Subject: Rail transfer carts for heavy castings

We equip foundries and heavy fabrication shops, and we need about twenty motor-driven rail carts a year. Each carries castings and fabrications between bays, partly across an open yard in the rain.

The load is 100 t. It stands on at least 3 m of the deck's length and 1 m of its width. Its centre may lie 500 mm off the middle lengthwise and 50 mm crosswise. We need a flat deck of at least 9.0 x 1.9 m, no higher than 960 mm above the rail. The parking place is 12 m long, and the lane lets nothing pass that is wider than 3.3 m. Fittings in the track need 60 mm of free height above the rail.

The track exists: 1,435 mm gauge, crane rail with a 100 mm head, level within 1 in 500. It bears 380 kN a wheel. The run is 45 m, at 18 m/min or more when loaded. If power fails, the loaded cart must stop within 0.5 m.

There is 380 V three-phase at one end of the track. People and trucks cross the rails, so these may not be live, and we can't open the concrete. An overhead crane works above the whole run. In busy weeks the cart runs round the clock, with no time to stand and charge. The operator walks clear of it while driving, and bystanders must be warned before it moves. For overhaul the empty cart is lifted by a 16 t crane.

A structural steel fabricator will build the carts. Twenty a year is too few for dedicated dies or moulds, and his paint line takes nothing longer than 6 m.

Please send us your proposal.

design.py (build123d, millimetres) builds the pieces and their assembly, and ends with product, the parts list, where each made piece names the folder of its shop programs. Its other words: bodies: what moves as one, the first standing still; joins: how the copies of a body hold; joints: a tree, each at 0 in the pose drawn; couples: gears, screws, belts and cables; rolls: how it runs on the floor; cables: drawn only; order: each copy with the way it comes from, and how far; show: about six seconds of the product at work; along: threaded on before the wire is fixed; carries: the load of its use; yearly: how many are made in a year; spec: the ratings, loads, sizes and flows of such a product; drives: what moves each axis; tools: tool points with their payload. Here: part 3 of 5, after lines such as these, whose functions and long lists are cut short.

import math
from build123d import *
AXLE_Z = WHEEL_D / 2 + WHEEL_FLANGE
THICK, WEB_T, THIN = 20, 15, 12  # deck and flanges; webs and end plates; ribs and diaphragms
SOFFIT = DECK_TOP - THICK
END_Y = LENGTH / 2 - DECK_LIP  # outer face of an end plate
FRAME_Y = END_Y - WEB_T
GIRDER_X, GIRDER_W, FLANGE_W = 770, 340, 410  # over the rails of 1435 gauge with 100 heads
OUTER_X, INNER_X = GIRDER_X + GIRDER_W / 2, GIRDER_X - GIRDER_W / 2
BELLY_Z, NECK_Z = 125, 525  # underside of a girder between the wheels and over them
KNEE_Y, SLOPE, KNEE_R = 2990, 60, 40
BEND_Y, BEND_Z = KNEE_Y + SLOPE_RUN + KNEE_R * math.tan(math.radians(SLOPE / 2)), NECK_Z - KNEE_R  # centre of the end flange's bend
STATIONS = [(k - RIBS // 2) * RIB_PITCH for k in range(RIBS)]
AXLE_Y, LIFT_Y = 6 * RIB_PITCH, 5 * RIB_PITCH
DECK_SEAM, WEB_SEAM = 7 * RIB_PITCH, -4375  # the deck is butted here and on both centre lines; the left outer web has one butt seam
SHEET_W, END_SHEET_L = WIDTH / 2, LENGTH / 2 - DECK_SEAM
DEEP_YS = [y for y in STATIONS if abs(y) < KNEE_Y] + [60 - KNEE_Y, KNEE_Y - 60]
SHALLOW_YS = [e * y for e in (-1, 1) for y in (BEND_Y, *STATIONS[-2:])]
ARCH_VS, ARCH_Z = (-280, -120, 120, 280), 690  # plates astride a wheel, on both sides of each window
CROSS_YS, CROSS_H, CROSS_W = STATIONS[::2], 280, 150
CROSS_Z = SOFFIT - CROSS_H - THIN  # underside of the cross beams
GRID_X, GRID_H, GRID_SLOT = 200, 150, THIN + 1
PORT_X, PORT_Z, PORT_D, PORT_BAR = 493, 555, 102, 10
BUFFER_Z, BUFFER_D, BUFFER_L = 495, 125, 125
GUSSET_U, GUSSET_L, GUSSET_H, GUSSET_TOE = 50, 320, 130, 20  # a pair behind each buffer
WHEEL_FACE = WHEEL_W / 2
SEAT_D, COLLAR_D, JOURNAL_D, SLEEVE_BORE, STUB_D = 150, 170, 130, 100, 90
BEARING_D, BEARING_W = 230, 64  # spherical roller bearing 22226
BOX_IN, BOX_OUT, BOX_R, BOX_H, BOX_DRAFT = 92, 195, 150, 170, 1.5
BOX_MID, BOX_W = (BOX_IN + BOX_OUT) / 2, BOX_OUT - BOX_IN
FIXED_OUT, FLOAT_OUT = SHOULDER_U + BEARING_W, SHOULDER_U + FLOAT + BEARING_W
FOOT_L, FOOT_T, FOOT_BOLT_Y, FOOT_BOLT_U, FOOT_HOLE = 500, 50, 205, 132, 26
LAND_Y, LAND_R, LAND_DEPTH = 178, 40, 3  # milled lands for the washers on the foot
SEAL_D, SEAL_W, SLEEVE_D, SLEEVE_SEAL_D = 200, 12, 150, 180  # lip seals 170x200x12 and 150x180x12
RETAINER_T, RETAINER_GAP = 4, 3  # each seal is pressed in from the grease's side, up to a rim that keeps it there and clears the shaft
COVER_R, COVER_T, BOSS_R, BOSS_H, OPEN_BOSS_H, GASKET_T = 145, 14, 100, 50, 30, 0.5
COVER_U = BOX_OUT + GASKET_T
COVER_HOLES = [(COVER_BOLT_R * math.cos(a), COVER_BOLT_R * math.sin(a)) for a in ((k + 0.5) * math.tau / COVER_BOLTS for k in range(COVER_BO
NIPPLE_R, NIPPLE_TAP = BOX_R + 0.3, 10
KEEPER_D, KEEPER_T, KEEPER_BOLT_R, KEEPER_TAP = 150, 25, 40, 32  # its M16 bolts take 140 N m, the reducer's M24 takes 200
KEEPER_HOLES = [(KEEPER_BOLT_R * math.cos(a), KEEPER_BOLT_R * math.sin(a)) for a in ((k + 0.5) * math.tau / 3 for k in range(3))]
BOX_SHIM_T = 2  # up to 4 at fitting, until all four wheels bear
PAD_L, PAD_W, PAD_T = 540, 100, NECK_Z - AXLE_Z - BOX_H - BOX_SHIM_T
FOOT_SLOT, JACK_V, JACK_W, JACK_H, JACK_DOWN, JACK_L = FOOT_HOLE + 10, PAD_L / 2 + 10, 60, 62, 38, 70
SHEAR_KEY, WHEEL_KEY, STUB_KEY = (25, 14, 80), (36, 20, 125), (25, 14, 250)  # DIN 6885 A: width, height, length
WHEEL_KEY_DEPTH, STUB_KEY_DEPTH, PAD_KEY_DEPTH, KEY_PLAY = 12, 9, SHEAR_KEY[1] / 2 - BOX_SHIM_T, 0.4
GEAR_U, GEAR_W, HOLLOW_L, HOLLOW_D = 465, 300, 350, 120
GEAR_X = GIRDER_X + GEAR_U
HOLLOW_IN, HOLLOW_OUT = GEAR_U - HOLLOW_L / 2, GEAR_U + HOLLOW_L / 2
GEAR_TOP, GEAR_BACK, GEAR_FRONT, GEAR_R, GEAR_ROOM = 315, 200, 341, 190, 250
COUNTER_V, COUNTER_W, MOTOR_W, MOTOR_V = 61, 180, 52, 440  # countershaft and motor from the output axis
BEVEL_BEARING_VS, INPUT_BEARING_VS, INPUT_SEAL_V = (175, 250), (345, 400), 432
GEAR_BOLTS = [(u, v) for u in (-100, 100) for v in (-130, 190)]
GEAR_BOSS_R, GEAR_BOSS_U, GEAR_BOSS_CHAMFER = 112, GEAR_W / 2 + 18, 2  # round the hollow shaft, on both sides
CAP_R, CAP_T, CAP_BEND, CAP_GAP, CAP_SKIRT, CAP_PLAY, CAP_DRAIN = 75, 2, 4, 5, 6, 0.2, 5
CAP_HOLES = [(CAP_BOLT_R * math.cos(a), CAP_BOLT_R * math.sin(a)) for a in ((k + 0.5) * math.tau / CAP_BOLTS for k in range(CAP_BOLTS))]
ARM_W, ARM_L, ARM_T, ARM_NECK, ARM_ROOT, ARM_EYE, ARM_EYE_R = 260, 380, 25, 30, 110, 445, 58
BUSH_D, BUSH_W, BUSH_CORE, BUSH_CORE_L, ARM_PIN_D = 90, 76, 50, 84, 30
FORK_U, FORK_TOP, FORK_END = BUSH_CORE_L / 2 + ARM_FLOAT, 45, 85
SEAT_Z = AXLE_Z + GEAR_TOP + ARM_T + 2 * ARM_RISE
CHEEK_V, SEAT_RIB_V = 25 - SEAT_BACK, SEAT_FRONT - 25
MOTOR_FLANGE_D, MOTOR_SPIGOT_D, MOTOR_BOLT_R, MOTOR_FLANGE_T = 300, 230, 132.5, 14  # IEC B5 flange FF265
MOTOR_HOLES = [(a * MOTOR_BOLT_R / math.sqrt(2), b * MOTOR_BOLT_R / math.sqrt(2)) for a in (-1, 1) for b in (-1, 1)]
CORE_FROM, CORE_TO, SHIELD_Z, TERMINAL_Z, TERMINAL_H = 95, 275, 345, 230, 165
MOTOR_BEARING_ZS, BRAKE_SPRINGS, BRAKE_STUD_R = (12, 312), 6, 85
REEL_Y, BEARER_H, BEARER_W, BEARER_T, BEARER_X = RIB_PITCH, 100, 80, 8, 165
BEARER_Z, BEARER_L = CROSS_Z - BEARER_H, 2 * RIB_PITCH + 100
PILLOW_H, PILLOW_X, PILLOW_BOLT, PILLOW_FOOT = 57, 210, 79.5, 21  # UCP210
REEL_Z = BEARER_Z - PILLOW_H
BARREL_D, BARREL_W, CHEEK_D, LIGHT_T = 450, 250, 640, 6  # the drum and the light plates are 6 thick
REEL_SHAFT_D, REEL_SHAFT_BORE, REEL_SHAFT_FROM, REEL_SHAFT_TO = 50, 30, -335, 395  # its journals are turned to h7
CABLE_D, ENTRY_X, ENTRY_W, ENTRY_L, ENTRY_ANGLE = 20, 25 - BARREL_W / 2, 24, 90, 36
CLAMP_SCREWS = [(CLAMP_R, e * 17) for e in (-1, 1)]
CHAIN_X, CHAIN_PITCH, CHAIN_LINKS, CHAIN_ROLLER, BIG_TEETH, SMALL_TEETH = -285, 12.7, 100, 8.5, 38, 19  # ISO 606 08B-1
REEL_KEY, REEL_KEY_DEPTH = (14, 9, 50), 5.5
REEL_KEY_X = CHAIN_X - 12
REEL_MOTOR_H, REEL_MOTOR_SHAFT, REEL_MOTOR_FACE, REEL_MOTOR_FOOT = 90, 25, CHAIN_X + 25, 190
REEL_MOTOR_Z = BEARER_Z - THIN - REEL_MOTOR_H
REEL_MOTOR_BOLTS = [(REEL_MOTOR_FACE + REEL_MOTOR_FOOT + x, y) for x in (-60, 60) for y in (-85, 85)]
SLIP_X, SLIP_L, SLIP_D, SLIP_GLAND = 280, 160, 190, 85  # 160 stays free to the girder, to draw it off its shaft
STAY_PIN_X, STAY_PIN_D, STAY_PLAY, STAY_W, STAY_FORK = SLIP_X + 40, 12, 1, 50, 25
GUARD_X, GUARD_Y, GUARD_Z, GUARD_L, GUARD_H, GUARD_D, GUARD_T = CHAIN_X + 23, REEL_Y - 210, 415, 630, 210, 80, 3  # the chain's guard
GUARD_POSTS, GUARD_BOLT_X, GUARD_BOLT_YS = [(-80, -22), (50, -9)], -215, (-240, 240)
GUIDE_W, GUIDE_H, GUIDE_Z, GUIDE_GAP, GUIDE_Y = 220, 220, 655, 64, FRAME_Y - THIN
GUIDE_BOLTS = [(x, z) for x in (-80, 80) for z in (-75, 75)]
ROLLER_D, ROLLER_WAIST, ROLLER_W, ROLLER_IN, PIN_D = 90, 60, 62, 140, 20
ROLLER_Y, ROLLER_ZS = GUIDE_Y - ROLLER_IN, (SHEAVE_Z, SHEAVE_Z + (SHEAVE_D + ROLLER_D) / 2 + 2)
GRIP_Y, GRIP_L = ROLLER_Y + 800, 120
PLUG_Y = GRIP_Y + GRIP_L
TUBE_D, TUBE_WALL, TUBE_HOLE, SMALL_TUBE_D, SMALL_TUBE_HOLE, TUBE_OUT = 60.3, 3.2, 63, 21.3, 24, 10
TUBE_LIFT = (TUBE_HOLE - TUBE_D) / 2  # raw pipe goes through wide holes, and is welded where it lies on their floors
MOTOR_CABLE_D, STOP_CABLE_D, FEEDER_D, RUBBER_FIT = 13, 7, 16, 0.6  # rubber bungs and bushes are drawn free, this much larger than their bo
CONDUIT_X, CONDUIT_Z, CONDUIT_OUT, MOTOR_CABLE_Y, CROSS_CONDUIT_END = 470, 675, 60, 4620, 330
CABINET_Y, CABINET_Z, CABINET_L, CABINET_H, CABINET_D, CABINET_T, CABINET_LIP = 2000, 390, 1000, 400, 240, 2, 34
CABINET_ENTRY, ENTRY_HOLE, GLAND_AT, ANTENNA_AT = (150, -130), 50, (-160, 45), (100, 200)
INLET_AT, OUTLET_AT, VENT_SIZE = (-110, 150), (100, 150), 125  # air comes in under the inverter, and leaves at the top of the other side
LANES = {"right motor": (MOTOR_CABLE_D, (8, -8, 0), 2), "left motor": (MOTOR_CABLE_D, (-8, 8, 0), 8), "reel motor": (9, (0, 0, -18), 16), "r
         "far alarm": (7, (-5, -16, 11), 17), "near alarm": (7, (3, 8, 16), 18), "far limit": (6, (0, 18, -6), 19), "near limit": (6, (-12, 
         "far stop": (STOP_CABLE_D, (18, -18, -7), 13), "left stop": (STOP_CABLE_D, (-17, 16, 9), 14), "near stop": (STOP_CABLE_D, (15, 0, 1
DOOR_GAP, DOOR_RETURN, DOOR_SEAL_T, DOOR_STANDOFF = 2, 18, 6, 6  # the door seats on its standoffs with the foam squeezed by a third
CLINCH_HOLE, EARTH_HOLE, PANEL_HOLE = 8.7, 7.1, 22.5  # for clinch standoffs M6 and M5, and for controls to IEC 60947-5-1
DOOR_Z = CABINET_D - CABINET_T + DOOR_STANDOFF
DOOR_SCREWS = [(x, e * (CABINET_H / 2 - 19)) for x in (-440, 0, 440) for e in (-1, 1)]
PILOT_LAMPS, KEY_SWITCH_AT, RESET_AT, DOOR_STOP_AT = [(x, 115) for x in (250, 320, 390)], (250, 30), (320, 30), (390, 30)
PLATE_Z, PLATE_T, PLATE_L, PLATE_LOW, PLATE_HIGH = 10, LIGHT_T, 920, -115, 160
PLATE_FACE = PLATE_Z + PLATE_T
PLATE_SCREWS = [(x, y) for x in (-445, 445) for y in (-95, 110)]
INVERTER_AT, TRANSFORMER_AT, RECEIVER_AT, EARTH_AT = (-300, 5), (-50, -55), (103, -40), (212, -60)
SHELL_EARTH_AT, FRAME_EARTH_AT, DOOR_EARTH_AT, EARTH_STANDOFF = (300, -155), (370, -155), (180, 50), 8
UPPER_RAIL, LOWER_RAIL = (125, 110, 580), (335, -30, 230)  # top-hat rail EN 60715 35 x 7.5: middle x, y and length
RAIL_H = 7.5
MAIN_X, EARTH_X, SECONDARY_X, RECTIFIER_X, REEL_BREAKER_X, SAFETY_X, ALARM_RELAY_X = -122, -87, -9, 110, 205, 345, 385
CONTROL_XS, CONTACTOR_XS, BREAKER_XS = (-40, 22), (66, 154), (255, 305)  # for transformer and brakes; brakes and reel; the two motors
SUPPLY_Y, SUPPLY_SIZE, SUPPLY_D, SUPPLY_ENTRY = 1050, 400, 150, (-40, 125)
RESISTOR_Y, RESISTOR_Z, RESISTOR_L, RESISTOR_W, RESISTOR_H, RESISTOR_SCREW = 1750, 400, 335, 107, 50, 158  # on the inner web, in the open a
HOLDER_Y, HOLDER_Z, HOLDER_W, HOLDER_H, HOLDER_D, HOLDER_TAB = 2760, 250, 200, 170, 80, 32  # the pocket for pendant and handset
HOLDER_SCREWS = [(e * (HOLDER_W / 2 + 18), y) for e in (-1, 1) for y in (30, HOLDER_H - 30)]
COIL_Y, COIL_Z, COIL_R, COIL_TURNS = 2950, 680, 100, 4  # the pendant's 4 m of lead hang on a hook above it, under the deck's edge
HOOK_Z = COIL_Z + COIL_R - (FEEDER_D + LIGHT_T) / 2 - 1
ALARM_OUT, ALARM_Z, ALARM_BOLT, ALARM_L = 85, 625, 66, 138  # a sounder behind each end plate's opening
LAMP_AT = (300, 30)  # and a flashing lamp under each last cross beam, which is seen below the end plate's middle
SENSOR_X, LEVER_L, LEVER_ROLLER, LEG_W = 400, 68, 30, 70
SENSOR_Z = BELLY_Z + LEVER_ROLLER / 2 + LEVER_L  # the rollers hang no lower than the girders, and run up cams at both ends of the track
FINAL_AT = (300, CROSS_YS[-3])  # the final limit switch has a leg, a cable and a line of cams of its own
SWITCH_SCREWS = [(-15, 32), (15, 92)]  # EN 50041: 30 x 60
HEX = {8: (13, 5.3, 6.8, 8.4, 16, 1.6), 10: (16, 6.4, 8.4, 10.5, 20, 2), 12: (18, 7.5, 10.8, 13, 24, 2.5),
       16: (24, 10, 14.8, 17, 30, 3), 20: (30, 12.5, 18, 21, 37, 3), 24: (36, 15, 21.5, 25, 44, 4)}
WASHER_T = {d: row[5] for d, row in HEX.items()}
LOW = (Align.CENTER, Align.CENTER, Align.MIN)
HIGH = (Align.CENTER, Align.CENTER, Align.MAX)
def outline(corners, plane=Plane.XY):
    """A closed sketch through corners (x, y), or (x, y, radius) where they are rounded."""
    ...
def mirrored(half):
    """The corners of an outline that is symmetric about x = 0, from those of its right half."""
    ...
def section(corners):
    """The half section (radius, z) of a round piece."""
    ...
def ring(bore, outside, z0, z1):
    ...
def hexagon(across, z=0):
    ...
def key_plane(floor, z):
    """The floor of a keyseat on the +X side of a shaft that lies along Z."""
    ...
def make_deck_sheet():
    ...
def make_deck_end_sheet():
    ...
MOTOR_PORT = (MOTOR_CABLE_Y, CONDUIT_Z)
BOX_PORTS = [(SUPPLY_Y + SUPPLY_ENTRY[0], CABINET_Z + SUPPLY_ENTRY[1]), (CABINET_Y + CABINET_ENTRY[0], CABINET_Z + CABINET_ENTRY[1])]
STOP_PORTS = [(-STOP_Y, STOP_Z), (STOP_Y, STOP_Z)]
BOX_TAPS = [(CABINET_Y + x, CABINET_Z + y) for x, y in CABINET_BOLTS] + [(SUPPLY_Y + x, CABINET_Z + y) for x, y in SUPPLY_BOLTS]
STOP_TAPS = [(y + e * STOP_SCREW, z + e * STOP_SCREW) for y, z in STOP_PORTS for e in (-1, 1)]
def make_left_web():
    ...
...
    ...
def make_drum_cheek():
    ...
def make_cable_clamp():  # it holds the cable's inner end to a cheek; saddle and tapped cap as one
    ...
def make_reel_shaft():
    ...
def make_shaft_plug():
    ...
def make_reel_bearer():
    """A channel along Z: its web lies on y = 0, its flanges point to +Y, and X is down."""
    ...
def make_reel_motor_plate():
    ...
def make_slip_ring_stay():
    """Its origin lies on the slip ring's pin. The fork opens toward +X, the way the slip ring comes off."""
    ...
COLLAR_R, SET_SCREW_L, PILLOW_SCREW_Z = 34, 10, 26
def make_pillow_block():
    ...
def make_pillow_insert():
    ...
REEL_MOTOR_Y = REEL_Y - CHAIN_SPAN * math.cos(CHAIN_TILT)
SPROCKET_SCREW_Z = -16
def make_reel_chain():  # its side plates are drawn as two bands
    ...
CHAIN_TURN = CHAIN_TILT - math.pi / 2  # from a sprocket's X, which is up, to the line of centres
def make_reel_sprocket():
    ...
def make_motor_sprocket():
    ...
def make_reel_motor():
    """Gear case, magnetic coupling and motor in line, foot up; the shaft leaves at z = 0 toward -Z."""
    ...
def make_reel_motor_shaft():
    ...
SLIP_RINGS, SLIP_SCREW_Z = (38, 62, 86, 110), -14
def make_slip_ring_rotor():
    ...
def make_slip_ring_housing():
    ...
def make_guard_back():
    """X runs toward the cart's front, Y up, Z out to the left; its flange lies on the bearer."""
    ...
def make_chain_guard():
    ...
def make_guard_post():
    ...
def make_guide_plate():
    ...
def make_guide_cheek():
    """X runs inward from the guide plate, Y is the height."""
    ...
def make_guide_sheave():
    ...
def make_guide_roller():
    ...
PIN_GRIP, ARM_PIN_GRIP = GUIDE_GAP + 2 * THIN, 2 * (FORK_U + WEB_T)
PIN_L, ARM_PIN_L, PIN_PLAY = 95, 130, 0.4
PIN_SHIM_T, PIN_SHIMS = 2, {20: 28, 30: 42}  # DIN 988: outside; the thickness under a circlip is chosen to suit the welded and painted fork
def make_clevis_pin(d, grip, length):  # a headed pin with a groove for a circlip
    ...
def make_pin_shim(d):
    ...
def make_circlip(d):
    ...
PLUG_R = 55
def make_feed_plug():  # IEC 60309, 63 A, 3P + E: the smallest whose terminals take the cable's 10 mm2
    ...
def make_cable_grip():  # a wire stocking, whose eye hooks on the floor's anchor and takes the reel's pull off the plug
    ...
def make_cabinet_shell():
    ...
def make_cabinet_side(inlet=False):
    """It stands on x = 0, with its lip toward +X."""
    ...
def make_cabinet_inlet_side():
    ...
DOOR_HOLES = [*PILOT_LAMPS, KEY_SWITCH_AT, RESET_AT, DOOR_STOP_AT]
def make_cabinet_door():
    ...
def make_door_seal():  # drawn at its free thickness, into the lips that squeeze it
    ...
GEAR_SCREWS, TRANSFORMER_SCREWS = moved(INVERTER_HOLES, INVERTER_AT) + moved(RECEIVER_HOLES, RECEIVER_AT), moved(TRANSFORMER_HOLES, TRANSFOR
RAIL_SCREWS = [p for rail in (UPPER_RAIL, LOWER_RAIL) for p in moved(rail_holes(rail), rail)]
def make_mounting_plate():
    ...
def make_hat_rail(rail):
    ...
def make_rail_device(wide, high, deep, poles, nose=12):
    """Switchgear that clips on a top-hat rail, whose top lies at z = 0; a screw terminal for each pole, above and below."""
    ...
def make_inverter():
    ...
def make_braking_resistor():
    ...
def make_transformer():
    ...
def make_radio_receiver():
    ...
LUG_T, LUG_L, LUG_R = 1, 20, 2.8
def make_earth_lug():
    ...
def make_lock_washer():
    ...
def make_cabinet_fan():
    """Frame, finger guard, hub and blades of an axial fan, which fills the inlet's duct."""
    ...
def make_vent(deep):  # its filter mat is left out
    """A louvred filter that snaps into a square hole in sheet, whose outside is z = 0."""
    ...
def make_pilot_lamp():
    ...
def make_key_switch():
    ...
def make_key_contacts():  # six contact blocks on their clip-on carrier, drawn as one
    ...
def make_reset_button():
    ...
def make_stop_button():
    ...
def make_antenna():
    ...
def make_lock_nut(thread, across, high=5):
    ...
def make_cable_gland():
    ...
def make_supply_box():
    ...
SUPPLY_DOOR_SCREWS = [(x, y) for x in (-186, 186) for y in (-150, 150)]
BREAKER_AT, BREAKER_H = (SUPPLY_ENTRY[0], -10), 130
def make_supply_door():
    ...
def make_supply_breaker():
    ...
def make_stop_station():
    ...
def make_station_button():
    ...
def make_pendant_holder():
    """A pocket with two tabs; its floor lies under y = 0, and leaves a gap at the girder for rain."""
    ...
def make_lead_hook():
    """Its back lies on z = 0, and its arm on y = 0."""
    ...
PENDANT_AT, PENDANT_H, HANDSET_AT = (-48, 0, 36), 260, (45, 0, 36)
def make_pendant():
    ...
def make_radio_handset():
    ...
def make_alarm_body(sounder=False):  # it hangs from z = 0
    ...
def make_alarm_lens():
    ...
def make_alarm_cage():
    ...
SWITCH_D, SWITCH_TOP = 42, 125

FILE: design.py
def make_limit_switch():
    """Its back lies on z = 0, and its shaft on the Z axis."""
    with BuildPart() as switch:
        extrude(outline(mirrored([(16, -16, 5), (16, 20), (22, 20, 3), (22, SWITCH_TOP - 20, 3)])), SWITCH_D, dir=(0, 0, 1))
        with Locations(Plane((0, SWITCH_TOP - 20, SWITCH_D / 2), z_dir=(0, 1, 0))):  # cable gland
            Cylinder(11, 20, align=LOW)
        with Locations((0, 0, SWITCH_D)):
            Hole(4.03, 20)
        with Locations([(x, y, SWITCH_D) for x, y in SWITCH_SCREWS]):
            CounterBoreHole(5.3 / 2, 11 / 2, SWITCH_D - 6)
    return switch.part


def make_switch_lever():
    with BuildPart() as lever:
        Cylinder(4, 19, align=HIGH)
        Cylinder(4, 2, align=LOW)
        with BuildSketch(Plane.XY.offset(2)):
            with Locations((0, -LEVER_L / 2)):
                SlotCenterToCenter(LEVER_L, 18, rotation=90)
        extrude(amount=6)
        with Locations((0, -LEVER_L, 8)):
            Cylinder(LEVER_ROLLER / 2, 12, align=LOW)
    return lever.part


def make_grommet():
    r, half = TUBE_HOLE / 2, THIN / 2
    with BuildPart() as grommet:
        revolve(section([(r - 4, -half - 3), (r + 3, -half - 3), (r + 3, -half), (r, -half), (r, half), (r + 3, half), (r + 3, half + 3), (r - 4, half + 3)]))
    return grommet.part


# ---- Standard fasteners ----
def make_hex_bolt(d, length):
    across, high = HEX[d][:2]
    with BuildPart() as bolt:
        extrude(hexagon(across), high)
        revolve(section([(0, 0), (across * 0.6, 0), (across * 0.6, high - across * 0.075), (across * 0.47, high), (0, high)]), mode=Mode.INTERSECT)
        revolve(section([(0, 0), (0, -length), (d / 2 - 0.6, -length), (d / 2, 0.6 - length), (d / 2, 0)]))
    return bolt.part


def make_nut(d):  # with its nylon insert
    across, _, high = HEX[d][:3]
    with BuildPart() as nut:
        extrude(hexagon(across), high)
        with Locations((0, 0, high)):
            Cone(across * 0.47, across * 0.4, d * 0.3, align=LOW)
        Hole(d / 2)
    return nut.part


def make_washer(d):
    with BuildPart() as washer:
        revolve(ring(*HEX[d][3:5], 0, WASHER_T[d]))
    return washer.part


def make_pan_screw(d, length):
    across, high = {5: (9.5, 3.7), 6: (12, 4.6)}[d]
    with BuildPart() as screw:
        revolve(section([(0, -length), (d / 2 - 0.6, -length), (d / 2, 0.6 - length), (d / 2, 0), (across / 2, 0), (across / 2, high * 0.45), (across * 0.3, high), (0, high)]))
        with Locations((0, 0, high)), PolarLocations(0, 2, angular_range=180):
            Box(d, 1, high, mode=Mode.SUBTRACT)
    return screw.part


def make_set_screw():
    with BuildPart() as screw:
        revolve(section([(0, 0), (0, -SET_SCREW_L), (3.4, -SET_SCREW_L), (4, 0.6 - SET_SCREW_L), (4, 0)]))
        extrude(hexagon(4), -3.9, mode=Mode.SUBTRACT)
    return screw.part


def make_standoff(d, outside, length):  # its flush head and clinching groove are left out
    with BuildPart() as standoff:
        revolve(ring(d, outside, 0, length))
    return standoff.part


# ---- Places ----
SIDES = ENDS = (-1, 1)
UP, DOWN = (0, 0, 1), (0, 0, -1)


def place(origin, z=UP, x=None):
    """A piece's origin, with the ways its Z and X point."""
    return Location(Plane(origin, x_dir=x or ((1, 0, 0) if z[0] == 0 else UP), z_dir=z))


def along(x, y=0, z=0):
    """A plate that stands along the cart."""
    return place((x, y, z), (1, 0, 0), (0, 1, 0))


def across(x, y, z, side=1):
    """A plate that stands across the cart, its X pointing to that side."""
    return place((x, y, z), (0, -side, 0), (side, 0, 0))


def on_axle(side, end, u=0, way=1):
    """On a wheel's axis, u from the girder's middle; way is 1 outward and -1 inward."""
    return place((side * (GIRDER_X + way * u), end * AXLE_Y, AXLE_Z), (side * way, 0, 0))


def on_gear(side, u=0, v=0, w=0, z=UP):
    return place((side * GEAR_X + u, AXLE_Y + v, AXLE_Z + w), z, UP if z != UP else None)


def on_motor(side, z=0):
    return on_gear(side, 0, MOTOR_V + z, MOTOR_W, (0, 1, 0))


def on_reel(x, way=1):
    return place((x, REEL_Y, REEL_Z), (way, 0, 0))


def on_reel_motor(x):
    return place((x, REEL_MOTOR_Y, REEL_MOTOR_Z), (1, 0, 0))


def on_end(end, x, z, out=0):
    """On the outside of an end plate."""
    return place((x, end * (END_Y + out), z), (0, end, 0), (-end, 0, 0))


def set_screw_at(radius, z):
    return place((0, radius + SET_SCREW_L, z), (0, 1, 0))


FLIP = Rot(180, 0, 0)
CABINET, SUPPLY = along(OUTER_X, CABINET_Y, CABINET_Z), along(OUTER_X, SUPPLY_Y, CABINET_Z)
GUARD = place((GUARD_X, GUARD_Y, GUARD_Z), (-1, 0, 0), (0, -1, 0))
PANEL = CABINET * Pos(0, 0, PLATE_FACE)
EARTH_POSTS = [CABINET * Pos(*SHELL_EARTH_AT), CABINET * Pos(*DOOR_EARTH_AT, DOOR_Z + CABINET_T) * FLIP]
EARTHS = [PANEL * Pos(*EARTH_AT), *(post * Pos(0, 0, EARTH_STANDOFF) for post in EARTH_POSTS), CABINET * Pos(*FRAME_EARTH_AT, CABINET_T)]  # plate, shell, door, frame
ANTENNA = CABINET * place((ANTENNA_AT[0], CABINET_H / 2, ANTENNA_AT[1]), (0, 1, 0))
GLANDS = [CABINET * place((e * CABINET_L / 2, *GLAND_AT), (e, 0, 0)) for e in (-1, 1)]  # for the supply and the pendant
HOLDER, RESISTOR = along(OUTER_X, HOLDER_Y, HOLDER_Z), place((INNER_X, RESISTOR_Y, RESISTOR_Z), (-1, 0, 0), (0, -1, 0))
WHEELS = [(side, end) for end in ENDS for side in SIDES]  # left and right idle wheel, left and right drive wheel
BOXES = [(side, end, way) for side, end in WHEELS for way in (1, -1)]  # outer and inner box of each
BLIND = [box for box in BOXES if box[1:] != (1, 1)]
RIB_PLACES = [(side, y) for side in SIDES for y in STATIONS if abs(y) != LIFT_Y and y != AXLE_Y]
FOOT_BOLTS = [(side * (GIRDER_X + way * FOOT_BOLT_U), end * AXLE_Y + e * FOOT_BOLT_Y) for side, end, way in BOXES for e in (-1, 1)]
FOOT_SEAT_Z = AXLE_Z + BOX_H - FOOT_T + LAND_DEPTH
ARM_BOLTS = [on_gear(side, u, v, GEAR_TOP + ARM_T) for side in SIDES for u, v in GEAR_BOLTS]
JACKS = [place((side * (GIRDER_X - BOX_MID), end * AXLE_Y + e * JACK_V, NECK_Z - JACK_DOWN), (0, e, 0), (-e, 0, 0)) for side, end in WHEELS for e in (-1, 1)]
PILLOW_BOLTS = [(side * PILLOW_X, REEL_Y + e * PILLOW_BOLT) for side in SIDES for e in (-1, 1)]
STATIONS_AT = [place((side * OUTER_X, *port), (side, 0, 0), (0, 1, 0) if side > 0 else UP) for side, port in zip((1, 1, -1), STOP_PORTS + STOP_PORTS[1:])]
STOP_TUBES = [(station * Pos(0, 0, TUBE_OUT - SLEEVE_L), SLEEVE_L) for station in STATIONS_AT]  # where each tube starts, and its length
TUBES = [*((along(INNER_X - 3 * TUBE_OUT, *port), SLEEVE_L) for port in BOX_PORTS),  # these two end inside the outer web, behind their boxes
         (along(INNER_X - TUBE_OUT, *MOTOR_PORT), SLEEVE_L), (along(-OUTER_X - TUBE_OUT, *MOTOR_PORT), CROSS_CONDUIT_L),
         *((place((CONDUIT_X, start, CONDUIT_Z), (0, 1, 0)), stop - start) for start, stop in (LONG_CONDUIT, SHORT_CONDUIT))]
TUBE_ENDS = [start * end for start, length in TUBES for end in (FLIP, Pos(0, 0, length))]
OPEN_ENDS, MOTOR_EXITS, GROMMET_WEBS = (0, 2, 4, 7, 8, 9, 10, 11), (5, 6), (1, 6, 9)
ALARMS = [place((end * PORT_X, end * (FRAME_Y - ALARM_OUT), ALARM_Z), UP, (-end, 0, 0)) for end in ENDS]

LAMPS = [place((end * LAMP_AT[0], end * (CROSS_YS[-1] + LAMP_AT[1]), CROSS_Z), UP, (0, 1, 0)) for end in ENDS]
SENSOR_SPOTS = [*((SENSOR_X, end * AXLE_Y) for end in ENDS), FINAL_AT]  # near, far and final limit
SENSORS = [place((x, y, SENSOR_Z), (-1, 0, 0), (0, -1, 0)) for x, y in SENSOR_SPOTS]


def shallow_place(side, y):
    """At a knee the diaphragm leans: it stands on the middle of the end flange's bend, and ties that to both webs."""
    if abs(y) != BEND_Y:
        return across(side * GIRDER_X, y, SOFFIT - THICK)
    return Pos(side * GIRDER_X, y, BEND_Z) * Rot(math.copysign(SLOPE / 2, y), 0, 0) * across(0, 0, SOFFIT - THICK - BEND_Z)


def keeper_place(side, end, way):
    return on_axle(side, end, FIXED_OUT if way > 0 else FLOAT_OUT, way)


def pad_place(side, end, way):
    return place((side * (GIRDER_X + way * BOX_MID), end * AXLE_Y, NECK_Z - PAD_T), UP, (side * way, 0, 0))


def on_eye(side, u=0, way=1):
    """On the torque arm's pin, u outward from its middle."""
    return on_gear(side, side * u, 0, ARM_EYE, (side * way, 0, 0))


def on_rail(rail, x):
    return PANEL * Pos(x, rail[1], RAIL_H)


if __name__ == "__main__":
    deck_sheet, deck_end_sheet = make_deck_sheet(), make_deck_end_sheet()
    top_flange, belly_flange, end_flange = make_top_flange(), make_belly_flange(), make_end_flange()
    deep_diaphragm, shallow_diaphragm, wheel_arch = make_deep_diaphragm(), make_shallow_diaphragm(), make_wheel_arch()
    side_rib, lifting_rib, eye_doubler = make_side_rib(), make_lifting_rib(), make_eye_doubler()
    cross_web, cross_flange, grid_stiffener = make_cross_web(), make_cross_flange(), make_grid_stiffener()
    end_cross_flange, buffer_gusset, jack_block = make_end_cross_flange(), make_buffer_gusset(), make_jack_block()
    bearing_pad, box_shim, drive_seat, seat_cheek, seat_rib, fork_lug = make_bearing_pad(), make_box_shim(), make_drive_seat(), make_seat_cheek(), make_seat_rib(), make_fork_lug()
    torque_arm, torque_bush, bush_core, arm_pin, arm_circlip = make_torque_arm(), make_torque_bush(), make_bush_core(), make_clevis_pin(ARM_PIN_D, ARM_PIN_GRIP, ARM_PIN_L), make_circlip(ARM_PIN_D)
    cable_sleeve, stop_sleeve, alarm_bracket, sensor_leg = make_cable_sleeve(), make_stop_sleeve(), make_alarm_bracket(), make_sensor_leg()
    conduit_bush, small_bush, cable_bung, guard_post = make_conduit_bush(), make_cable_bung(SMALL_TUBE_D, STOP_CABLE_D), make_cable_bung(TUBE_D, MOTOR_CABLE_D), make_guard_post()
    wheel, idle_axle, drive_axle, axle_box = make_wheel(), make_idle_axle(), make_drive_axle(), make_axle_box()
    box_cover, open_cover, cover_gasket = make_box_cover(), make_open_cover(), make_cover_gasket()
    wheel_spacer, drive_sleeve, axle_keeper, reducer_keeper = make_wheel_spacer(), make_drive_sleeve(), make_axle_keeper(), make_reducer_keeper()
    outer_ring, inner_ring, locating_ring, nipple, relief_valve = make_bearing_outer_ring(), make_bearing_inner_ring(), make_locating_ring(), make_grease_nipple(), make_relief_valve()
    box_seal, sleeve_seal, reducer_seal = make_lip_seal(COLLAR_D, SEAL_D), make_lip_seal(SLEEVE_D, SLEEVE_SEAL_D), make_lip_seal(HOLLOW_D, 150)
    shear_key, wheel_key, stub_key = make_key(SHEAR_KEY), make_wheel_key(), make_key(STUB_KEY)
    buffer, buffer_stud = make_buffer(), make_buffer_stud()
    housing, output, countershaft, bevel_shaft, input_shaft = make_reducer_housing(), make_reducer_output(), make_reducer_countershaft(), make_reducer_bevel_shaft(), make_reducer_input()
    keeper_guard, sleeve_guard_ring, sleeve_guard_tube = make_keeper_guard(), make_sleeve_guard_ring(), make_sleeve_guard_tube()
    output_bearing, counter_bearing, bevel_bearing = make_unit_bearing(HOLLOW_D, 180, 28), make_unit_bearing(50, 110, 28), make_unit_bearing(45, 85, 20)
    input_bearing, input_seal, motor_bearing = make_unit_bearing(60, 95, 18), make_lip_seal(60, 95), make_unit_bearing(40, 90, 23)
    motor_frame, stator, rotor, fan, cowl = make_motor_frame(), make_motor_stator(), make_motor_rotor(), make_motor_fan(), make_motor_cowl()
    brake_hub, brake_disc, brake_plate = make_brake_hub(), make_brake_disc(), make_brake_plate()
    brake_magnet, brake_coil, brake_spring = make_brake_magnet(), make_brake_coil(), make_brake_spring()
    drum_cheek, reel_bearer, pillow_block, pillow_insert = make_drum_cheek(), make_reel_bearer(), make_pillow_block(), make_pillow_insert()
    guide_cheek, roller_pin, circlip = make_guide_cheek(), make_clevis_pin(PIN_D, PIN_GRIP, PIN_L), make_circlip(PIN_D)
    pin_shim, arm_pin_shim = make_pin_shim(PIN_D), make_pin_shim(ARM_PIN_D)
    contactor, breaker, control_breaker, pilot_lamp = make_rail_device(45, 78, 86, 4), make_rail_device(45, 90, 78, 3), make_rail_device(36, 82, 70, 2, 22), make_pilot_lamp()
    stop_station, station_button, limit_switch, switch_lever, grommet = make_stop_station(), make_station_button(), make_limit_switch(), make_switch_lever(), make_grommet()
    sounder, alarm_body, alarm_lens, alarm_cage = make_alarm_body(True), make_alarm_body(), make_alarm_lens(), make_alarm_cage()
    cable_gland, gland_nut, jack_nut = make_cable_gland(), make_lock_nut(25, 32), make_lock_nut(16, 24, 8)
    panel_nut, set_screw, lock_washer, earth_lug = make_lock_nut(22, 28), make_set_screw(), make_lock_washer(), make_earth_lug()
    standoff, door_standoff, earth_standoff = make_standoff(6, CLINCH_HOLE, PLATE_Z), make_standoff(6, CLINCH_HOLE, DOOR_STANDOFF), make_standoff(5, EARTH_HOLE, EARTH_STANDOFF)
    nut, washer = {d: make_nut(d) for d in HEX}, {d: make_washer(d) for d in HEX}
    bolt = {size: make_hex_bolt(*size) for size in ((24, 130), (24, 60), (20, 60), (16, JACK_L), (16, 55), (16, 50), (12, 45), (12, 35), (12, 30), (10, 40), (10, 20), (8, 20), (8, 16), (8, 12))}
    screw = {size: make_pan_screw(*size) for size in ((6, 50), (6, 16), (6, 12), (6, 10), (5, 16), (5, 8))}

    assembly = Compound(children=[
        *[Location((side * SHEET_W / 2, end * DECK_SEAM / 2, SOFFIT + THICK / 2)) * deck_sheet for side, end in WHEELS],  # Deck sheet
        *[place((side * SHEET_W / 2, end * (DECK_SEAM + END_SHEET_L / 2), SOFFIT + THICK / 2), (0, 0, side * end), (side, 0, 0)) * deck_end_sheet for side, end in WHEELS],  # Deck end sheet
        along(WEB_T / 2 - OUTER_X) * make_left_outer_web(),  # Left outer web-1
        along(WEB_T / 2 - OUTER_X) * make_web_extension(),  # Web extension-1
        along(-INNER_X - WEB_T / 2) * make_left_web(),  # Left web-1
        along(OUTER_X - WEB_T / 2) * make_right_outer_web(),  # Right outer web-1
        along(INNER_X + WEB_T / 2) * make_right_inner_web(),  # Right inner web-1
        *[Location((side * GIRDER_X, 0, SOFFIT - THICK / 2)) * top_flange for side in SIDES],  # Top flange
        *[Location((side * GIRDER_X, 0, BELLY_Z + THICK / 2)) * belly_flange for side in SIDES],  # Belly flange
        *[place((side * GIRDER_X, end * AXLE_Y, NECK_Z), UP, (end, 0, 0)) * end_flange for side, end in WHEELS],  # End flange
        *[across(side * GIRDER_X, y, SOFFIT - THICK) * deep_diaphragm for side in SIDES for y in DEEP_YS],  # Deep diaphragm
        *[shallow_place(side, y) * shallow_diaphragm for side in SIDES for y in SHALLOW_YS],  # Shallow diaphragm
        *[across(side * GIRDER_X, end * AXLE_Y + v, SOFFIT - THICK) * wheel_arch for side, end in WHEELS for v in ARCH_VS],  # Wheel arch
        *[across(side * OUTER_X, y, SOFFIT, side) * side_rib for side, y in RIB_PLACES],  # Side rib
        *[across(side * OUTER_X, end * LIFT_Y, SOFFIT, side) * lifting_rib for side, end in WHEELS],  # Lifting rib
        *[across(side * OUTER_X, end * (LIFT_Y + (THICK + THIN) / 2), SOFFIT, side) * eye_doubler for side, end in WHEELS],  # Eye doubler
        *[across(0, y, SOFFIT) * cross_web for y in CROSS_YS],  # Cross web
        *[Location((0, y, CROSS_Z + THIN / 2)) * cross_flange for y in CROSS_YS[1:-1]],  # Cross flange
        *[place((0, end * CROSS_YS[-1], CROSS_Z + THIN / 2), UP, (end, 0, 0)) * end_cross_flange for end in ENDS],  # End cross flange
        *[along(side * GRID_X, 0, SOFFIT - GRID_H / 2) * grid_stiffener for side in SIDES],  # Grid stiffener
        on_end(-1, 0, 0, -WEB_T / 2) * make_end_plate(),  # End plate-1
        on_end(1, 0, 0, -WEB_T / 2) * make_cable_end_plate(),  # Cable end plate-1
        *[place((side * GIRDER_X + e * GUSSET_U, end * FRAME_Y, NECK_Z), (-end, 0, 0), (0, -end, 0)) * buffer_gusset for side, end in WHEELS for e in (-1, 1)],  # Buffer gusset
        *[pad_place(*box) * bearing_pad for box in BOXES],  # Bearing pad
        *[jack * jack_block for jack in JACKS],  # Jack block
        *[place((side * GEAR_X, AXLE_Y, SEAT_Z + THICK / 2), (0, 0, side), (side, 0, 0)) * drive_seat for side in SIDES],  # Drive seat
        *[across(side * OUTER_X, AXLE_Y + CHEEK_V, SOFFIT, side) * seat_cheek for side in SIDES],  # Seat cheek
        *[across(side * OUTER_X, AXLE_Y + SEAT_RIB_V, SOFFIT, side) * seat_rib for side in SIDES],  # Seat rib
        *[along(side * GEAR_X + e * (FORK_U + WEB_T / 2), AXLE_Y, AXLE_Z + ARM_EYE) * fork_lug for side in SIDES for e in (-1, 1)],  # Fork lug
        *[start * cable_sleeve for start, _ in TUBES[:3]],  # Cable sleeve
        *[start * stop_sleeve for start, _ in STOP_TUBES],  # Stop sleeve
        TUBES[3][0] * make_cross_conduit(),  # Cross conduit-1
        TUBES[4][0] * make_long_conduit(),  # Long conduit-1
        TUBES[5][0] * make_short_conduit(),  # Short conduit-1
        *[TUBE_ENDS[k] * conduit_bush for k in OPEN_ENDS],  # Conduit bush
        *[TUBE_ENDS[k] * cable_bung for k in MOTOR_EXITS],  # Cable bung
        *[start * end * small_bush for start, length in STOP_TUBES for end in (FLIP, Pos(0, 0, length))],  # Stop sleeve bush
        *[alarm * Pos(0, 0, THIN / 2) * alarm_bracket for alarm in ALARMS],  # Alarm bracket
        *[sensor * sensor_leg for sensor in SENSORS],  # Sensor leg
        *[place((side * BEARER_X, REEL_Y, BEARER_Z + BEARER_H / 2), (0, -side, 0), DOWN) * reel_bearer for side in SIDES],  # Reel bearer
        Location((0, REEL_MOTOR_Y, BEARER_Z - THIN / 2)) * make_reel_motor_plate(),  # Reel motor plate-1
        *[on_end(end, side * GIRDER_X, BUFFER_Z) * buffer for side, end in WHEELS],  # Buffer
        *[on_end(end, side * GIRDER_X, BUFFER_Z) * buffer_stud for side, end in WHEELS],  # Buffer stud
        *[on_end(end, side * GIRDER_X, BUFFER_Z, -WEB_T) * FLIP * nut[16] for side, end in WHEELS],  # Buffer nut

        *[on_axle(*at) * wheel for at in WHEELS],  # Wheel
        *[on_axle(side, -1) * idle_axle for side in SIDES],  # Idle axle
        *[on_axle(side, 1) * drive_axle for side in SIDES],  # Drive axle
        *[on_axle(*at) * key_plane(SEAT_D / 2 - WHEEL_KEY_DEPTH, 0).location * wheel_key for at in WHEELS],  # Wheel key
        *[on_axle(*at, WHEEL_FACE) * wheel_spacer for at in WHEELS],  # Wheel spacer
        *[on_axle(side, end, BOX_MID, way) * axle_box for side, end, way in BOXES],  # Axle box
        *[on_axle(side, end, BOX_IN + RETAINER_T, way) * box_seal for side, end, way in BOXES],  # Box seal
        *[keeper_place(*box) * Pos(0, 0, -BEARING_W / 2) * outer_ring for box in BOXES],  # Bearing outer ring
        *[keeper_place(*box) * Pos(0, 0, -BEARING_W / 2) * inner_ring for box in BOXES],  # Bearing inner ring
        *[on_axle(*at, FIXED_OUT) * locating_ring for at in WHEELS],  # Locating ring
        *[keeper_place(*box) * axle_keeper for box in BLIND],  # Axle keeper
        *[keeper_place(*box) * Pos(x, y, KEEPER_T) * bolt[16, 50] for box in BLIND for x, y in KEEPER_HOLES],  # Keeper bolt, thread lock
        *[on_axle(side, end, BOX_OUT, way) * cover_gasket for side, end, way in BOXES],  # Cover gasket
        *[on_axle(side, end, COVER_U, way) * box_cover for side, end, way in BLIND],  # Box cover
        *[on_axle(side, 1, COVER_U) * open_cover for side in SIDES],  # Open cover
        *[on_axle(side, 1, COVER_U + COVER_SEAL_Z) * FLIP * sleeve_seal for side in SIDES],  # Sleeve seal
        *[on_axle(side, end, COVER_U + COVER_T, way) * Pos(x, y) * bolt[12, 35] for side, end, way in BOXES for x, y in COVER_HOLES],  # Cover bolt, thread lock
        *[on_axle(side, end, BOX_MID, way) * place((0, NIPPLE_R, 0), (0, 1, 0)) * nipple for side, end, way in BOXES],  # Grease nipple
        *[on_axle(side, end, COVER_U, way) * RELIEF_PLANE.location * relief_valve for side, end, way in BOXES],  # Grease relief valve
        *[pad_place(*at, 1) * Pos(0, 0, PAD_KEY_DEPTH - SHEAR_KEY[1] - KEY_PLAY) * shear_key for at in WHEELS],  # Shear key
        *[jack * Pos(0, 0, FOOT_L / 2 + JACK_L - JACK_V) * bolt[16, JACK_L] for jack in JACKS],  # Jack screw
        *[jack * Pos(0, 0, THICK) * jack_nut for jack in JACKS],  # Jack nut
        *[pad_place(*box) * Pos(0, 0, -BOX_SHIM_T / 2) * Rot(turn, 0, 0) * box_shim for box in BOXES for turn in (0, 180)],  # Box shim
        *[place((x, y, FOOT_SEAT_Z - WASHER_T[24]), DOWN) * bolt[24, 130] for x, y in FOOT_BOLTS],  # Box bolt
        *[Location((x, y, z)) * washer[24] for z in (FOOT_SEAT_Z - WASHER_T[24], NECK_Z + THICK) for x, y in FOOT_BOLTS],  # Box washer
        *[Location((x, y, NECK_Z + THICK + WASHER_T[24])) * nut[24] for x, y in FOOT_BOLTS],  # Box nut

        *[on_axle(side, 1, FIXED_OUT) * drive_sleeve for side in SIDES],  # Drive sleeve
        *[on_axle(side, 1) * key_plane(STUB_D / 2 - STUB_KEY_DEPTH, GEAR_U).location * stub_key for side in SIDES],  # Reducer key
        *[on_axle(side, 1, HOLLOW_OUT) * reducer_keeper for side in SIDES],  # Reducer keeper
        *[on_axle(side, 1, HOLLOW_OUT + KEEPER_T) * bolt[24, 60] for side in SIDES],  # Reducer keeper bolt, thread lock
        *[on_gear(side) * housing for side in SIDES],  # Reducer housing
        *[on_axle(side, 1, GEAR_U + GEAR_BOSS_U) * keeper_guard for side in SIDES],  # Keeper guard
        *[on_axle(side, 1, GEAR_U + GEAR_BOSS_U + CAP_T) * Pos(x, y) * bolt[8, 16] for side in SIDES for x, y in CAP_HOLES],  # Keeper guard bolt, thread lock
        *[on_gear(side, -side * GEAR_BOSS_U, z=(-side, 0, 0)) * sleeve_guard_ring for side in SIDES],  # Sleeve guard ring
        *[on_gear(side, -side * (GEAR_BOSS_U + LIGHT_T), z=(-side, 0, 0)) * sleeve_guard_tube for side in SIDES],  # Sleeve guard tube
        *[on_gear(side, -side * (GEAR_BOSS_U + LIGHT_T), z=(-side, 0, 0)) * Pos(x, y) * bolt[8, 20] for side in SIDES for x, y in CAP_HOLES],  # Sleeve guard bolt, thread lock
        *[on_gear(side, z=(1, 0, 0)) * output for side in SIDES],  # Reducer output wheel
        *[on_gear(side, 0, COUNTER_V, COUNTER_W, (1, 0, 0)) * countershaft for side in SIDES],  # Reducer countershaft
        *[on_gear(side, 0, 0, COUNTER_W, (0, 1, 0)) * bevel_shaft for side in SIDES],  # Reducer bevel shaft
        *[on_gear(side, 0, 0, MOTOR_W, (0, 1, 0)) * input_shaft for side in SIDES],  # Reducer input pinion
        *[on_gear(side, e * WALL_U, z=(e, 0, 0)) * output_bearing for side in SIDES for e in (-1, 1)],  # Output bearing
        *[on_gear(side, e * (BEARING_U + 14), z=(-e, 0, 0)) * reducer_seal for side in SIDES for e in (-1, 1)],  # Output seal
        *[on_gear(side, e * WALL_U, COUNTER_V, COUNTER_W, (e, 0, 0)) * counter_bearing for side in SIDES for e in (-1, 1)],  # Countershaft bearing
        *[on_gear(side, 0, v, COUNTER_W, (0, 1, 0)) * bevel_bearing for side in SIDES for v in BEVEL_BEARING_VS],  # Bevel shaft bearing
        *[on_gear(side, 0, v, MOTOR_W, (0, 1, 0)) * input_bearing for side in SIDES for v in INPUT_BEARING_VS],  # Input bearing
        *[on_gear(side, 0, INPUT_SEAL_V, MOTOR_W, (0, -1, 0)) * input_seal for side in SIDES],  # Input seal
        *[on_gear(side) * torque_arm for side in SIDES],  # Torque arm
        *[on_eye(side) * torque_bush for side in SIDES],  # Torque arm bush
        *[on_eye(side) * bush_core for side in SIDES],  # Bush core
        *[on_eye(side, ARM_PIN_GRIP / 2, -1) * arm_pin for side in SIDES],  # Torque arm pin
        *[on_eye(side, -ARM_PIN_GRIP / 2, -1) * arm_pin_shim for side in SIDES],  # Torque arm shim ring
        *[on_eye(side, -ARM_PIN_GRIP / 2 - PIN_SHIM_T - PIN_PLAY - 0.05, -1) * arm_circlip for side in SIDES],  # Torque arm circlip
        *[at * washer[20] for at in ARM_BOLTS],  # Arm washer
        *[at * Pos(0, 0, WASHER_T[20]) * bolt[20, 60] for at in ARM_BOLTS],  # Arm bolt, thread lock
        *[on_motor(side) * motor_frame for side in SIDES],  # Motor frame
        *[on_motor(side) * stator for side in SIDES],  # Motor stator
        *[on_motor(side) * rotor for side in SIDES],  # Motor rotor
        *[on_motor(side, z) * motor_bearing for side in SIDES for z in MOTOR_BEARING_ZS],  # Motor bearing
        *[on_motor(side, SHIELD_Z + 2) * brake_hub for side in SIDES],  # Brake hub
        *[on_motor(side, SHIELD_Z + 0.1) * brake_disc for side in SIDES],  # Brake disc
        *[on_motor(side, SHIELD_Z + 12.2) * brake_plate for side in SIDES],  # Brake pressure plate
        *[on_motor(side, SHIELD_Z) * brake_magnet for side in SIDES],  # Brake magnet
        *[on_motor(side, SHIELD_Z + 26) * brake_coil for side in SIDES],  # Brake coil
        *[on_motor(side, SHIELD_Z + 23.2) * Rot(0, 0, 30 + k * 360 / BRAKE_SPRINGS) * Pos(80, 0) * brake_spring for side in SIDES for k in range(BRAKE_SPRINGS)],  # Brake spring
        *[on_motor(side, 430) * fan for side in SIDES],  # Motor fan
        *[on_motor(side, 300) * cowl for side in SIDES],  # Motor cowl
        *[on_motor(side, MOTOR_FLANGE_T) * Pos(x, y) * bolt[12, 30] for side in SIDES for x, y in MOTOR_HOLES],  # Motor bolt, thread lock

        on_reel(0) * make_reel_shaft(),  # Reel shaft-1
        on_reel(0) * make_drum_barrel(),  # Drum barrel-1
        *[on_reel(side * (BARREL_W + LIGHT_T) / 2) * drum_cheek for side in SIDES],  # Drum cheek
        on_reel(-BARREL_W / 2) * make_cable_clamp(),  # Cable clamp-1
        *[on_reel(-BARREL_W / 2 - LIGHT_T) * Pos(x, y) * FLIP * screw[6, 50] for x, y in CLAMP_SCREWS],  # Clamp screw, thread lock
        on_reel(REEL_SHAFT_FROM, -1) * make_shaft_plug(),  # Shaft plug-1
        *[on_reel(side * PILLOW_X, side) * pillow_block for side in SIDES],  # Pillow block
        *[on_reel(side * PILLOW_X, side) * pillow_insert for side in SIDES],  # Pillow block insert
        *[place((x, y, BEARER_Z - PILLOW_FOOT - WASHER_T[16]), DOWN) * bolt[16, 55] for x, y in PILLOW_BOLTS],  # Pillow bolt
        *[place((x, y, BEARER_Z - PILLOW_FOOT), DOWN) * washer[16] for x, y in PILLOW_BOLTS],  # Pillow washer
        *[Location((x, y, BEARER_Z + BEARER_T)) * nut[16] for x, y in PILLOW_BOLTS],  # Pillow nut
        on_reel(0) * key_plane(REEL_SHAFT_D / 2 - REEL_KEY_DEPTH, REEL_KEY_X).location * make_key(REEL_KEY),  # Reel key-1
        on_reel(CHAIN_X) * make_reel_sprocket(),  # Reel sprocket-1
        on_reel_motor(CHAIN_X) * make_motor_sprocket(),  # Motor sprocket-1
        on_reel(CHAIN_X) * Rot(0, 0, math.degrees(CHAIN_TURN)) * make_reel_chain(),  # Reel chain-1
        on_reel_motor(REEL_MOTOR_FACE) * make_reel_motor(),  # Reel motor-1
        on_reel_motor(REEL_MOTOR_FACE) * make_reel_motor_shaft(),  # Reel motor shaft-1
        *[place((x, REEL_MOTOR_Y + y, BEARER_Z - THIN - 12), DOWN) * bolt[10, 40] for x, y in REEL_MOTOR_BOLTS],  # Reel motor bolt
        *[Location((x, REEL_MOTOR_Y + y, BEARER_Z)) * washer[10] for x, y in REEL_MOTOR_BOLTS],  # Reel motor washer
        *[Location((x, REEL_MOTOR_Y + y, BEARER_Z + WASHER_T[10])) * nut[10] for x, y in REEL_MOTOR_BOLTS],  # Reel motor nut
        GUARD * make_guard_back(),  # Guard back-1
        GUARD * Pos(0, 0, GUARD_T + GUARD_D) * make_chain_guard(),  # Chain guard-1
        *[GUARD * Pos(x, y, GUARD_T) * guard_post for x, y in GUARD_POSTS],  # Guard post
        *[GUARD * Pos(x, y) * end * screw[6, 10] for end in (FLIP, Pos(0, 0, GUARD_T + GUARD_D + CABINET_T)) for x, y in GUARD_POSTS],  # Guard screw
        *[Location((GUARD_BOLT_X, GUARD_Y + y, CROSS_Z + GUARD_T)) * bolt[8, 12] for y in GUARD_BOLT_YS],  # Guard bolt, thread lock
        on_reel(SLIP_X) * make_slip_ring_rotor(),  # Slip ring rotor-1
        on_reel(SLIP_X) * make_slip_ring_housing(),  # Slip ring housing-1

        Location((STAY_PIN_X, REEL_Y, CROSS_Z + LIGHT_T / 2)) * make_slip_ring_stay(),  # Slip ring stay-1
        *[on_reel(side * PILLOW_X, side) * set_screw_at(REEL_SHAFT_D / 2, PILLOW_SCREW_Z) * set_screw for side in SIDES],  # Set screw, thread lock
        on_reel(CHAIN_X) * set_screw_at(REEL_SHAFT_D / 2, SPROCKET_SCREW_Z) * set_screw,  # Set screw, thread lock-3
        on_reel(SLIP_X) * set_screw_at(REEL_SHAFT_D / 2, SLIP_SCREW_Z) * set_screw,  # Set screw, thread lock-4
        on_reel_motor(CHAIN_X) * set_screw_at(REEL_MOTOR_SHAFT / 2, SPROCKET_SCREW_Z) * set_screw,  # Set screw, thread lock-5
        on_end(1, 0, GUIDE_Z, -WEB_T - THIN / 2) * make_guide_plate(),  # Guide plate-1
        *[place((side * (GUIDE_GAP + THIN) / 2, GUIDE_Y, 0), (-1, 0, 0), (0, -1, 0)) * guide_cheek for side in SIDES],  # Guide cheek
        along(0, ROLLER_Y, ROLLER_ZS[0]) * make_guide_sheave(),  # Guide sheave-1
        along(0, ROLLER_Y, ROLLER_ZS[1]) * make_guide_roller(),  # Guide roller-1
        *[along(-PIN_GRIP / 2, ROLLER_Y, z) * roller_pin for z in ROLLER_ZS],  # Roller pin
        *[along(PIN_GRIP / 2, ROLLER_Y, z) * pin_shim for z in ROLLER_ZS],  # Roller shim ring
        *[along(PIN_GRIP / 2 + PIN_SHIM_T + PIN_PLAY + 0.05, ROLLER_Y, z) * circlip for z in ROLLER_ZS],  # Circlip
        *[on_end(1, x, GUIDE_Z + z) * bolt[12, 45] for x, z in GUIDE_BOLTS],  # Guide bolt
        *[on_end(1, x, GUIDE_Z + z, -WEB_T - THIN) * FLIP * nut[12] for x, z in GUIDE_BOLTS],  # Guide nut
        place((0, PLUG_Y, PLUG_R), (0, 1, 0)) * make_feed_plug(),  # Feed plug-1
        place((0, GRIP_Y, PLUG_R), (0, 1, 0)) * make_cable_grip(),  # Cable grip-1

        CABINET * make_cabinet_shell(),  # Cabinet shell-1
        CABINET * Pos(-CABINET_L / 2, 0) * make_cabinet_inlet_side(),  # Cabinet inlet side-1
        CABINET * Pos(CABINET_L / 2, 0) * Rot(0, 0, 180) * make_cabinet_side(),  # Cabinet side-1
        CABINET * Pos(0, 0, DOOR_Z - DOOR_SEAL_T) * make_door_seal(),  # Door seal-1
        CABINET * Pos(0, 0, DOOR_Z) * make_cabinet_door(),  # Cabinet door-1
        *[CABINET * Pos(x, y, CABINET_D - CABINET_T) * door_standoff for x, y in DOOR_SCREWS],  # Door standoff
        *[CABINET * Pos(x, y, DOOR_Z + CABINET_T) * screw[6, 10] for x, y in DOOR_SCREWS],  # Door screw
        *[CABINET * Pos(x, y) * standoff for x, y in PLATE_SCREWS],  # Standoff
        CABINET * Pos(0, 0, PLATE_Z) * make_mounting_plate(),  # Mounting plate-1
        *[PANEL * Pos(x, y) * screw[6, 12] for x, y in PLATE_SCREWS],  # Plate screw
        *[along(OUTER_X + CABINET_T, y, z) * bolt[10, 20] for y, z in BOX_TAPS],  # Cabinet bolt, thread lock
        PANEL * Pos(*INVERTER_AT) * make_inverter(),  # Inverter-1
        PANEL * Pos(*TRANSFORMER_AT) * make_transformer(),  # Control transformer-1
        PANEL * Pos(*RECEIVER_AT) * make_radio_receiver(),  # Radio receiver-1
        PANEL * Pos(*UPPER_RAIL[:2]) * make_hat_rail(UPPER_RAIL),  # Upper hat rail-1
        PANEL * Pos(*LOWER_RAIL[:2]) * make_hat_rail(LOWER_RAIL),  # Lower hat rail-1
        *[PANEL * Pos(x, y, 3) * screw[5, 8] for x, y in GEAR_SCREWS],  # Gear screw
        *[PANEL * Pos(x, y, 3) * screw[5, 8] for x, y in TRANSFORMER_SCREWS],  # Transformer screw, thread lock
        *[PANEL * Pos(x, y, 1) * screw[5, 8] for x, y in RAIL_SCREWS],  # Rail screw
        *[post * earth_standoff for post in EARTH_POSTS],  # Earth standoff
        *[earth * lock_washer for earth in EARTHS],  # Earth lock washer
        *[earth * Pos(0, 0, LUG_T) * earth_lug for earth in EARTHS],  # Earth lug
        *[earth * Pos(0, 0, 2 * LUG_T) * screw[5, 8] for earth in EARTHS[:3]],  # Earth screw
        EARTHS[3] * Pos(0, 0, 2 * LUG_T) * screw[5, 16],  # Frame earth screw-1
        on_rail(UPPER_RAIL, MAIN_X) * make_rail_device(55, 84, 98, 4),  # Main contactor-1
        on_rail(UPPER_RAIL, EARTH_X) * make_rail_device(12, 78, 70, 1, 4),  # Earth terminal-1
        *[on_rail(UPPER_RAIL, x) * control_breaker for x in CONTROL_XS],  # Control breaker
        on_rail(UPPER_RAIL, SECONDARY_X) * make_rail_device(18, 82, 70, 1, 22),  # Secondary breaker-1
        on_rail(UPPER_RAIL, REEL_BREAKER_X) * breaker,  # Reel breaker-1
        *[on_rail(UPPER_RAIL, x) * contactor for x in CONTACTOR_XS],  # Contactor
        on_rail(UPPER_RAIL, RECTIFIER_X) * make_rail_device(36, 78, 64, 3, 6),  # Brake rectifier-1
        *[on_rail(UPPER_RAIL, x) * breaker for x in BREAKER_XS],  # Motor breaker
        on_rail(UPPER_RAIL, SAFETY_X) * make_rail_device(22.5, 99, 112, 3),  # Safety relay-1
        on_rail(UPPER_RAIL, ALARM_RELAY_X) * make_rail_device(18, 82, 70, 2, 22),  # Alarm relay-1
        on_rail(LOWER_RAIL, LOWER_RAIL[0]) * make_rail_device(192, 60, 62, 24, 4),  # Terminal strip-1
        CABINET * place((-CABINET_L / 2, *INLET_AT), (-1, 0, 0)) * make_vent(45),  # Inlet louvre-1
        CABINET * place((45 - CABINET_L / 2, *INLET_AT), (-1, 0, 0)) * make_cabinet_fan(),  # Cabinet fan-1
        CABINET * place((CABINET_L / 2, *OUTLET_AT), (1, 0, 0)) * make_vent(14),  # Outlet filter-1
        *[CABINET * Pos(x, y, DOOR_Z + CABINET_T) * pilot_lamp for x, y in PILOT_LAMPS],  # Pilot lamp
        CABINET * Pos(*KEY_SWITCH_AT, DOOR_Z + CABINET_T) * make_key_switch(),  # Key switch-1
        CABINET * Pos(*KEY_SWITCH_AT, DOOR_Z + CABINET_T) * make_key_contacts(),  # Key switch contacts-1
        CABINET * Pos(*RESET_AT, DOOR_Z + CABINET_T) * make_reset_button(),  # Reset button-1
        CABINET * Pos(*DOOR_STOP_AT, DOOR_Z + CABINET_T) * make_stop_button(),  # Emergency stop button-1
        *[CABINET * Pos(x, y, DOOR_Z) * FLIP * panel_nut for x, y in DOOR_HOLES],  # Panel nut
        ANTENNA * make_antenna(),  # Antenna-1
        ANTENNA * Pos(0, 0, -CABINET_T) * FLIP * panel_nut,  # Panel nut-7
        *[gland * cable_gland for gland in GLANDS],  # Cable gland
        *[gland * Pos(0, 0, -CABINET_T) * FLIP * gland_nut for gland in GLANDS],  # Gland nut
        CABINET * Pos(*CABINET_ENTRY) * make_entry_plate([(d, dy, dz) for d, (_, dy, dz), _ in LANES.values()]),  # Cabinet entry plate-1
        SUPPLY * Pos(*SUPPLY_ENTRY) * make_entry_plate([(FEEDER_D, 0, 0)]),  # Supply entry plate-1
        RESISTOR * make_braking_resistor(),  # Braking resistor-1
        *[RESISTOR * Pos(e * RESISTOR_SCREW, 0, 3) * screw[6, 12] for e in (-1, 1)],  # Resistor screw, thread lock
        HOLDER * make_pendant_holder(),  # Pendant holder-1
        *[HOLDER * Pos(x, y, CABINET_T) * screw[6, 12] for x, y in HOLDER_SCREWS],  # Holder screw, thread lock
        along(OUTER_X, COIL_Y, HOOK_Z) * make_lead_hook(),  # Lead hook-1
        HOLDER * Pos(PENDANT_AT) * make_pendant(),  # Pendant-1
        HOLDER * Pos(PENDANT_AT) * Pos(0, PENDANT_H - 40, 28) * station_button,  # Pendant stop button-1
        HOLDER * Pos(HANDSET_AT) * make_radio_handset(),  # Radio handset-1
        SUPPLY * make_supply_box(),  # Supply box-1
        SUPPLY * Pos(*BREAKER_AT, 2) * make_supply_breaker(),  # Supply breaker-1
        SUPPLY * Pos(0, 0, SUPPLY_D) * make_supply_door(),  # Supply door-1
        *[SUPPLY * Pos(x, y, SUPPLY_D + 4) * screw[6, 10] for x, y in SUPPLY_DOOR_SCREWS],  # Supply door screw
        *[station * stop_station for station in STATIONS_AT],  # Emergency stop station
        *[station * Pos(0, 0, 62) * station_button for station in STATIONS_AT],  # Station button
        *[place((side * (OUTER_X + 6), y, z), (side, 0, 0)) * screw[6, 16] for side, taps in ((1, STOP_TAPS), (-1, STOP_TAPS[2:])) for y, z in taps],  # Station screw
        *[alarm * sounder for alarm in ALARMS],  # Sounder
        *[alarm * Pos(0, 0, -ALARM_L) * alarm_lens for alarm in ALARMS],  # Sounder cap
        *[lamp * alarm_body for lamp in LAMPS],  # Alarm body
        *[lamp * Pos(0, 0, -ALARM_L) * alarm_lens for lamp in LAMPS],  # Alarm lens
        *[lamp * Pos(0, 0, -ALARM_L) * alarm_cage for lamp in LAMPS],  # Alarm cage
        *[alarm * Pos(0, e * ALARM_BOLT, -8) * FLIP * bolt[8, 20] for alarm in ALARMS + LAMPS for e in (-1, 1)],  # Alarm bolt, thread lock
        *[sensor * limit_switch for sensor in SENSORS[:2]],  # Limit switch
        *[sensor * Pos(0, 0, SWITCH_D) * switch_lever for sensor in SENSORS[:2]],  # Limit switch lever
        SENSORS[2] * limit_switch,  # Final limit switch-1
        SENSORS[2] * Pos(0, 0, SWITCH_D) * switch_lever,  # Final limit switch lever-1
        *[sensor * Pos(x, y, 6) * screw[5, 16] for sensor in SENSORS for x, y in SWITCH_SCREWS],  # Switch screw, thread lock
        *[place((CONDUIT_X, CROSS_YS[k - 1], CONDUIT_Z + TUBE_LIFT), (0, 1, 0)) * grommet for k in GROMMET_WEBS],  # Grommet
    ])


# ---- Cables ----
def route(d, finish, corners, body="frame", radius=None):
    """A cable along straight runs, bent at each corner to that radius, or to a little over three diameters."""
    points = [Vector(c) for c in corners]
    ways = [(b - a).normalized() for a, b in zip(points, points[1:])]
    through = [(points[0], ways[0])]
    for corner, before, after in zip(points[1:], ways, ways[1:]):
        reach = (radius or 3.3 * d) * math.tan(math.radians(before.get_angle(after)) / 2)
        through += [(corner - before * reach, before), (corner + after * reach, after)]
    through.append((points[-1], ways[-1]))
    return {"d": d, "finish": finish, "through": [[body, [round(v, 2) for v in p], [round(v, 4) for v in way]] for p, way in through]}


LAYER, LAY_X, WOUND_TURNS, POINTS_A_TURN = CABLE_D + 0.5, (BARREL_W - CABLE_D) / 2, 34, 8  # 54 m: 50 to pay out, and two dead turns
WOUND_R = BARREL_D / 2 + 2.5 * LAYER  # the third layer's middle
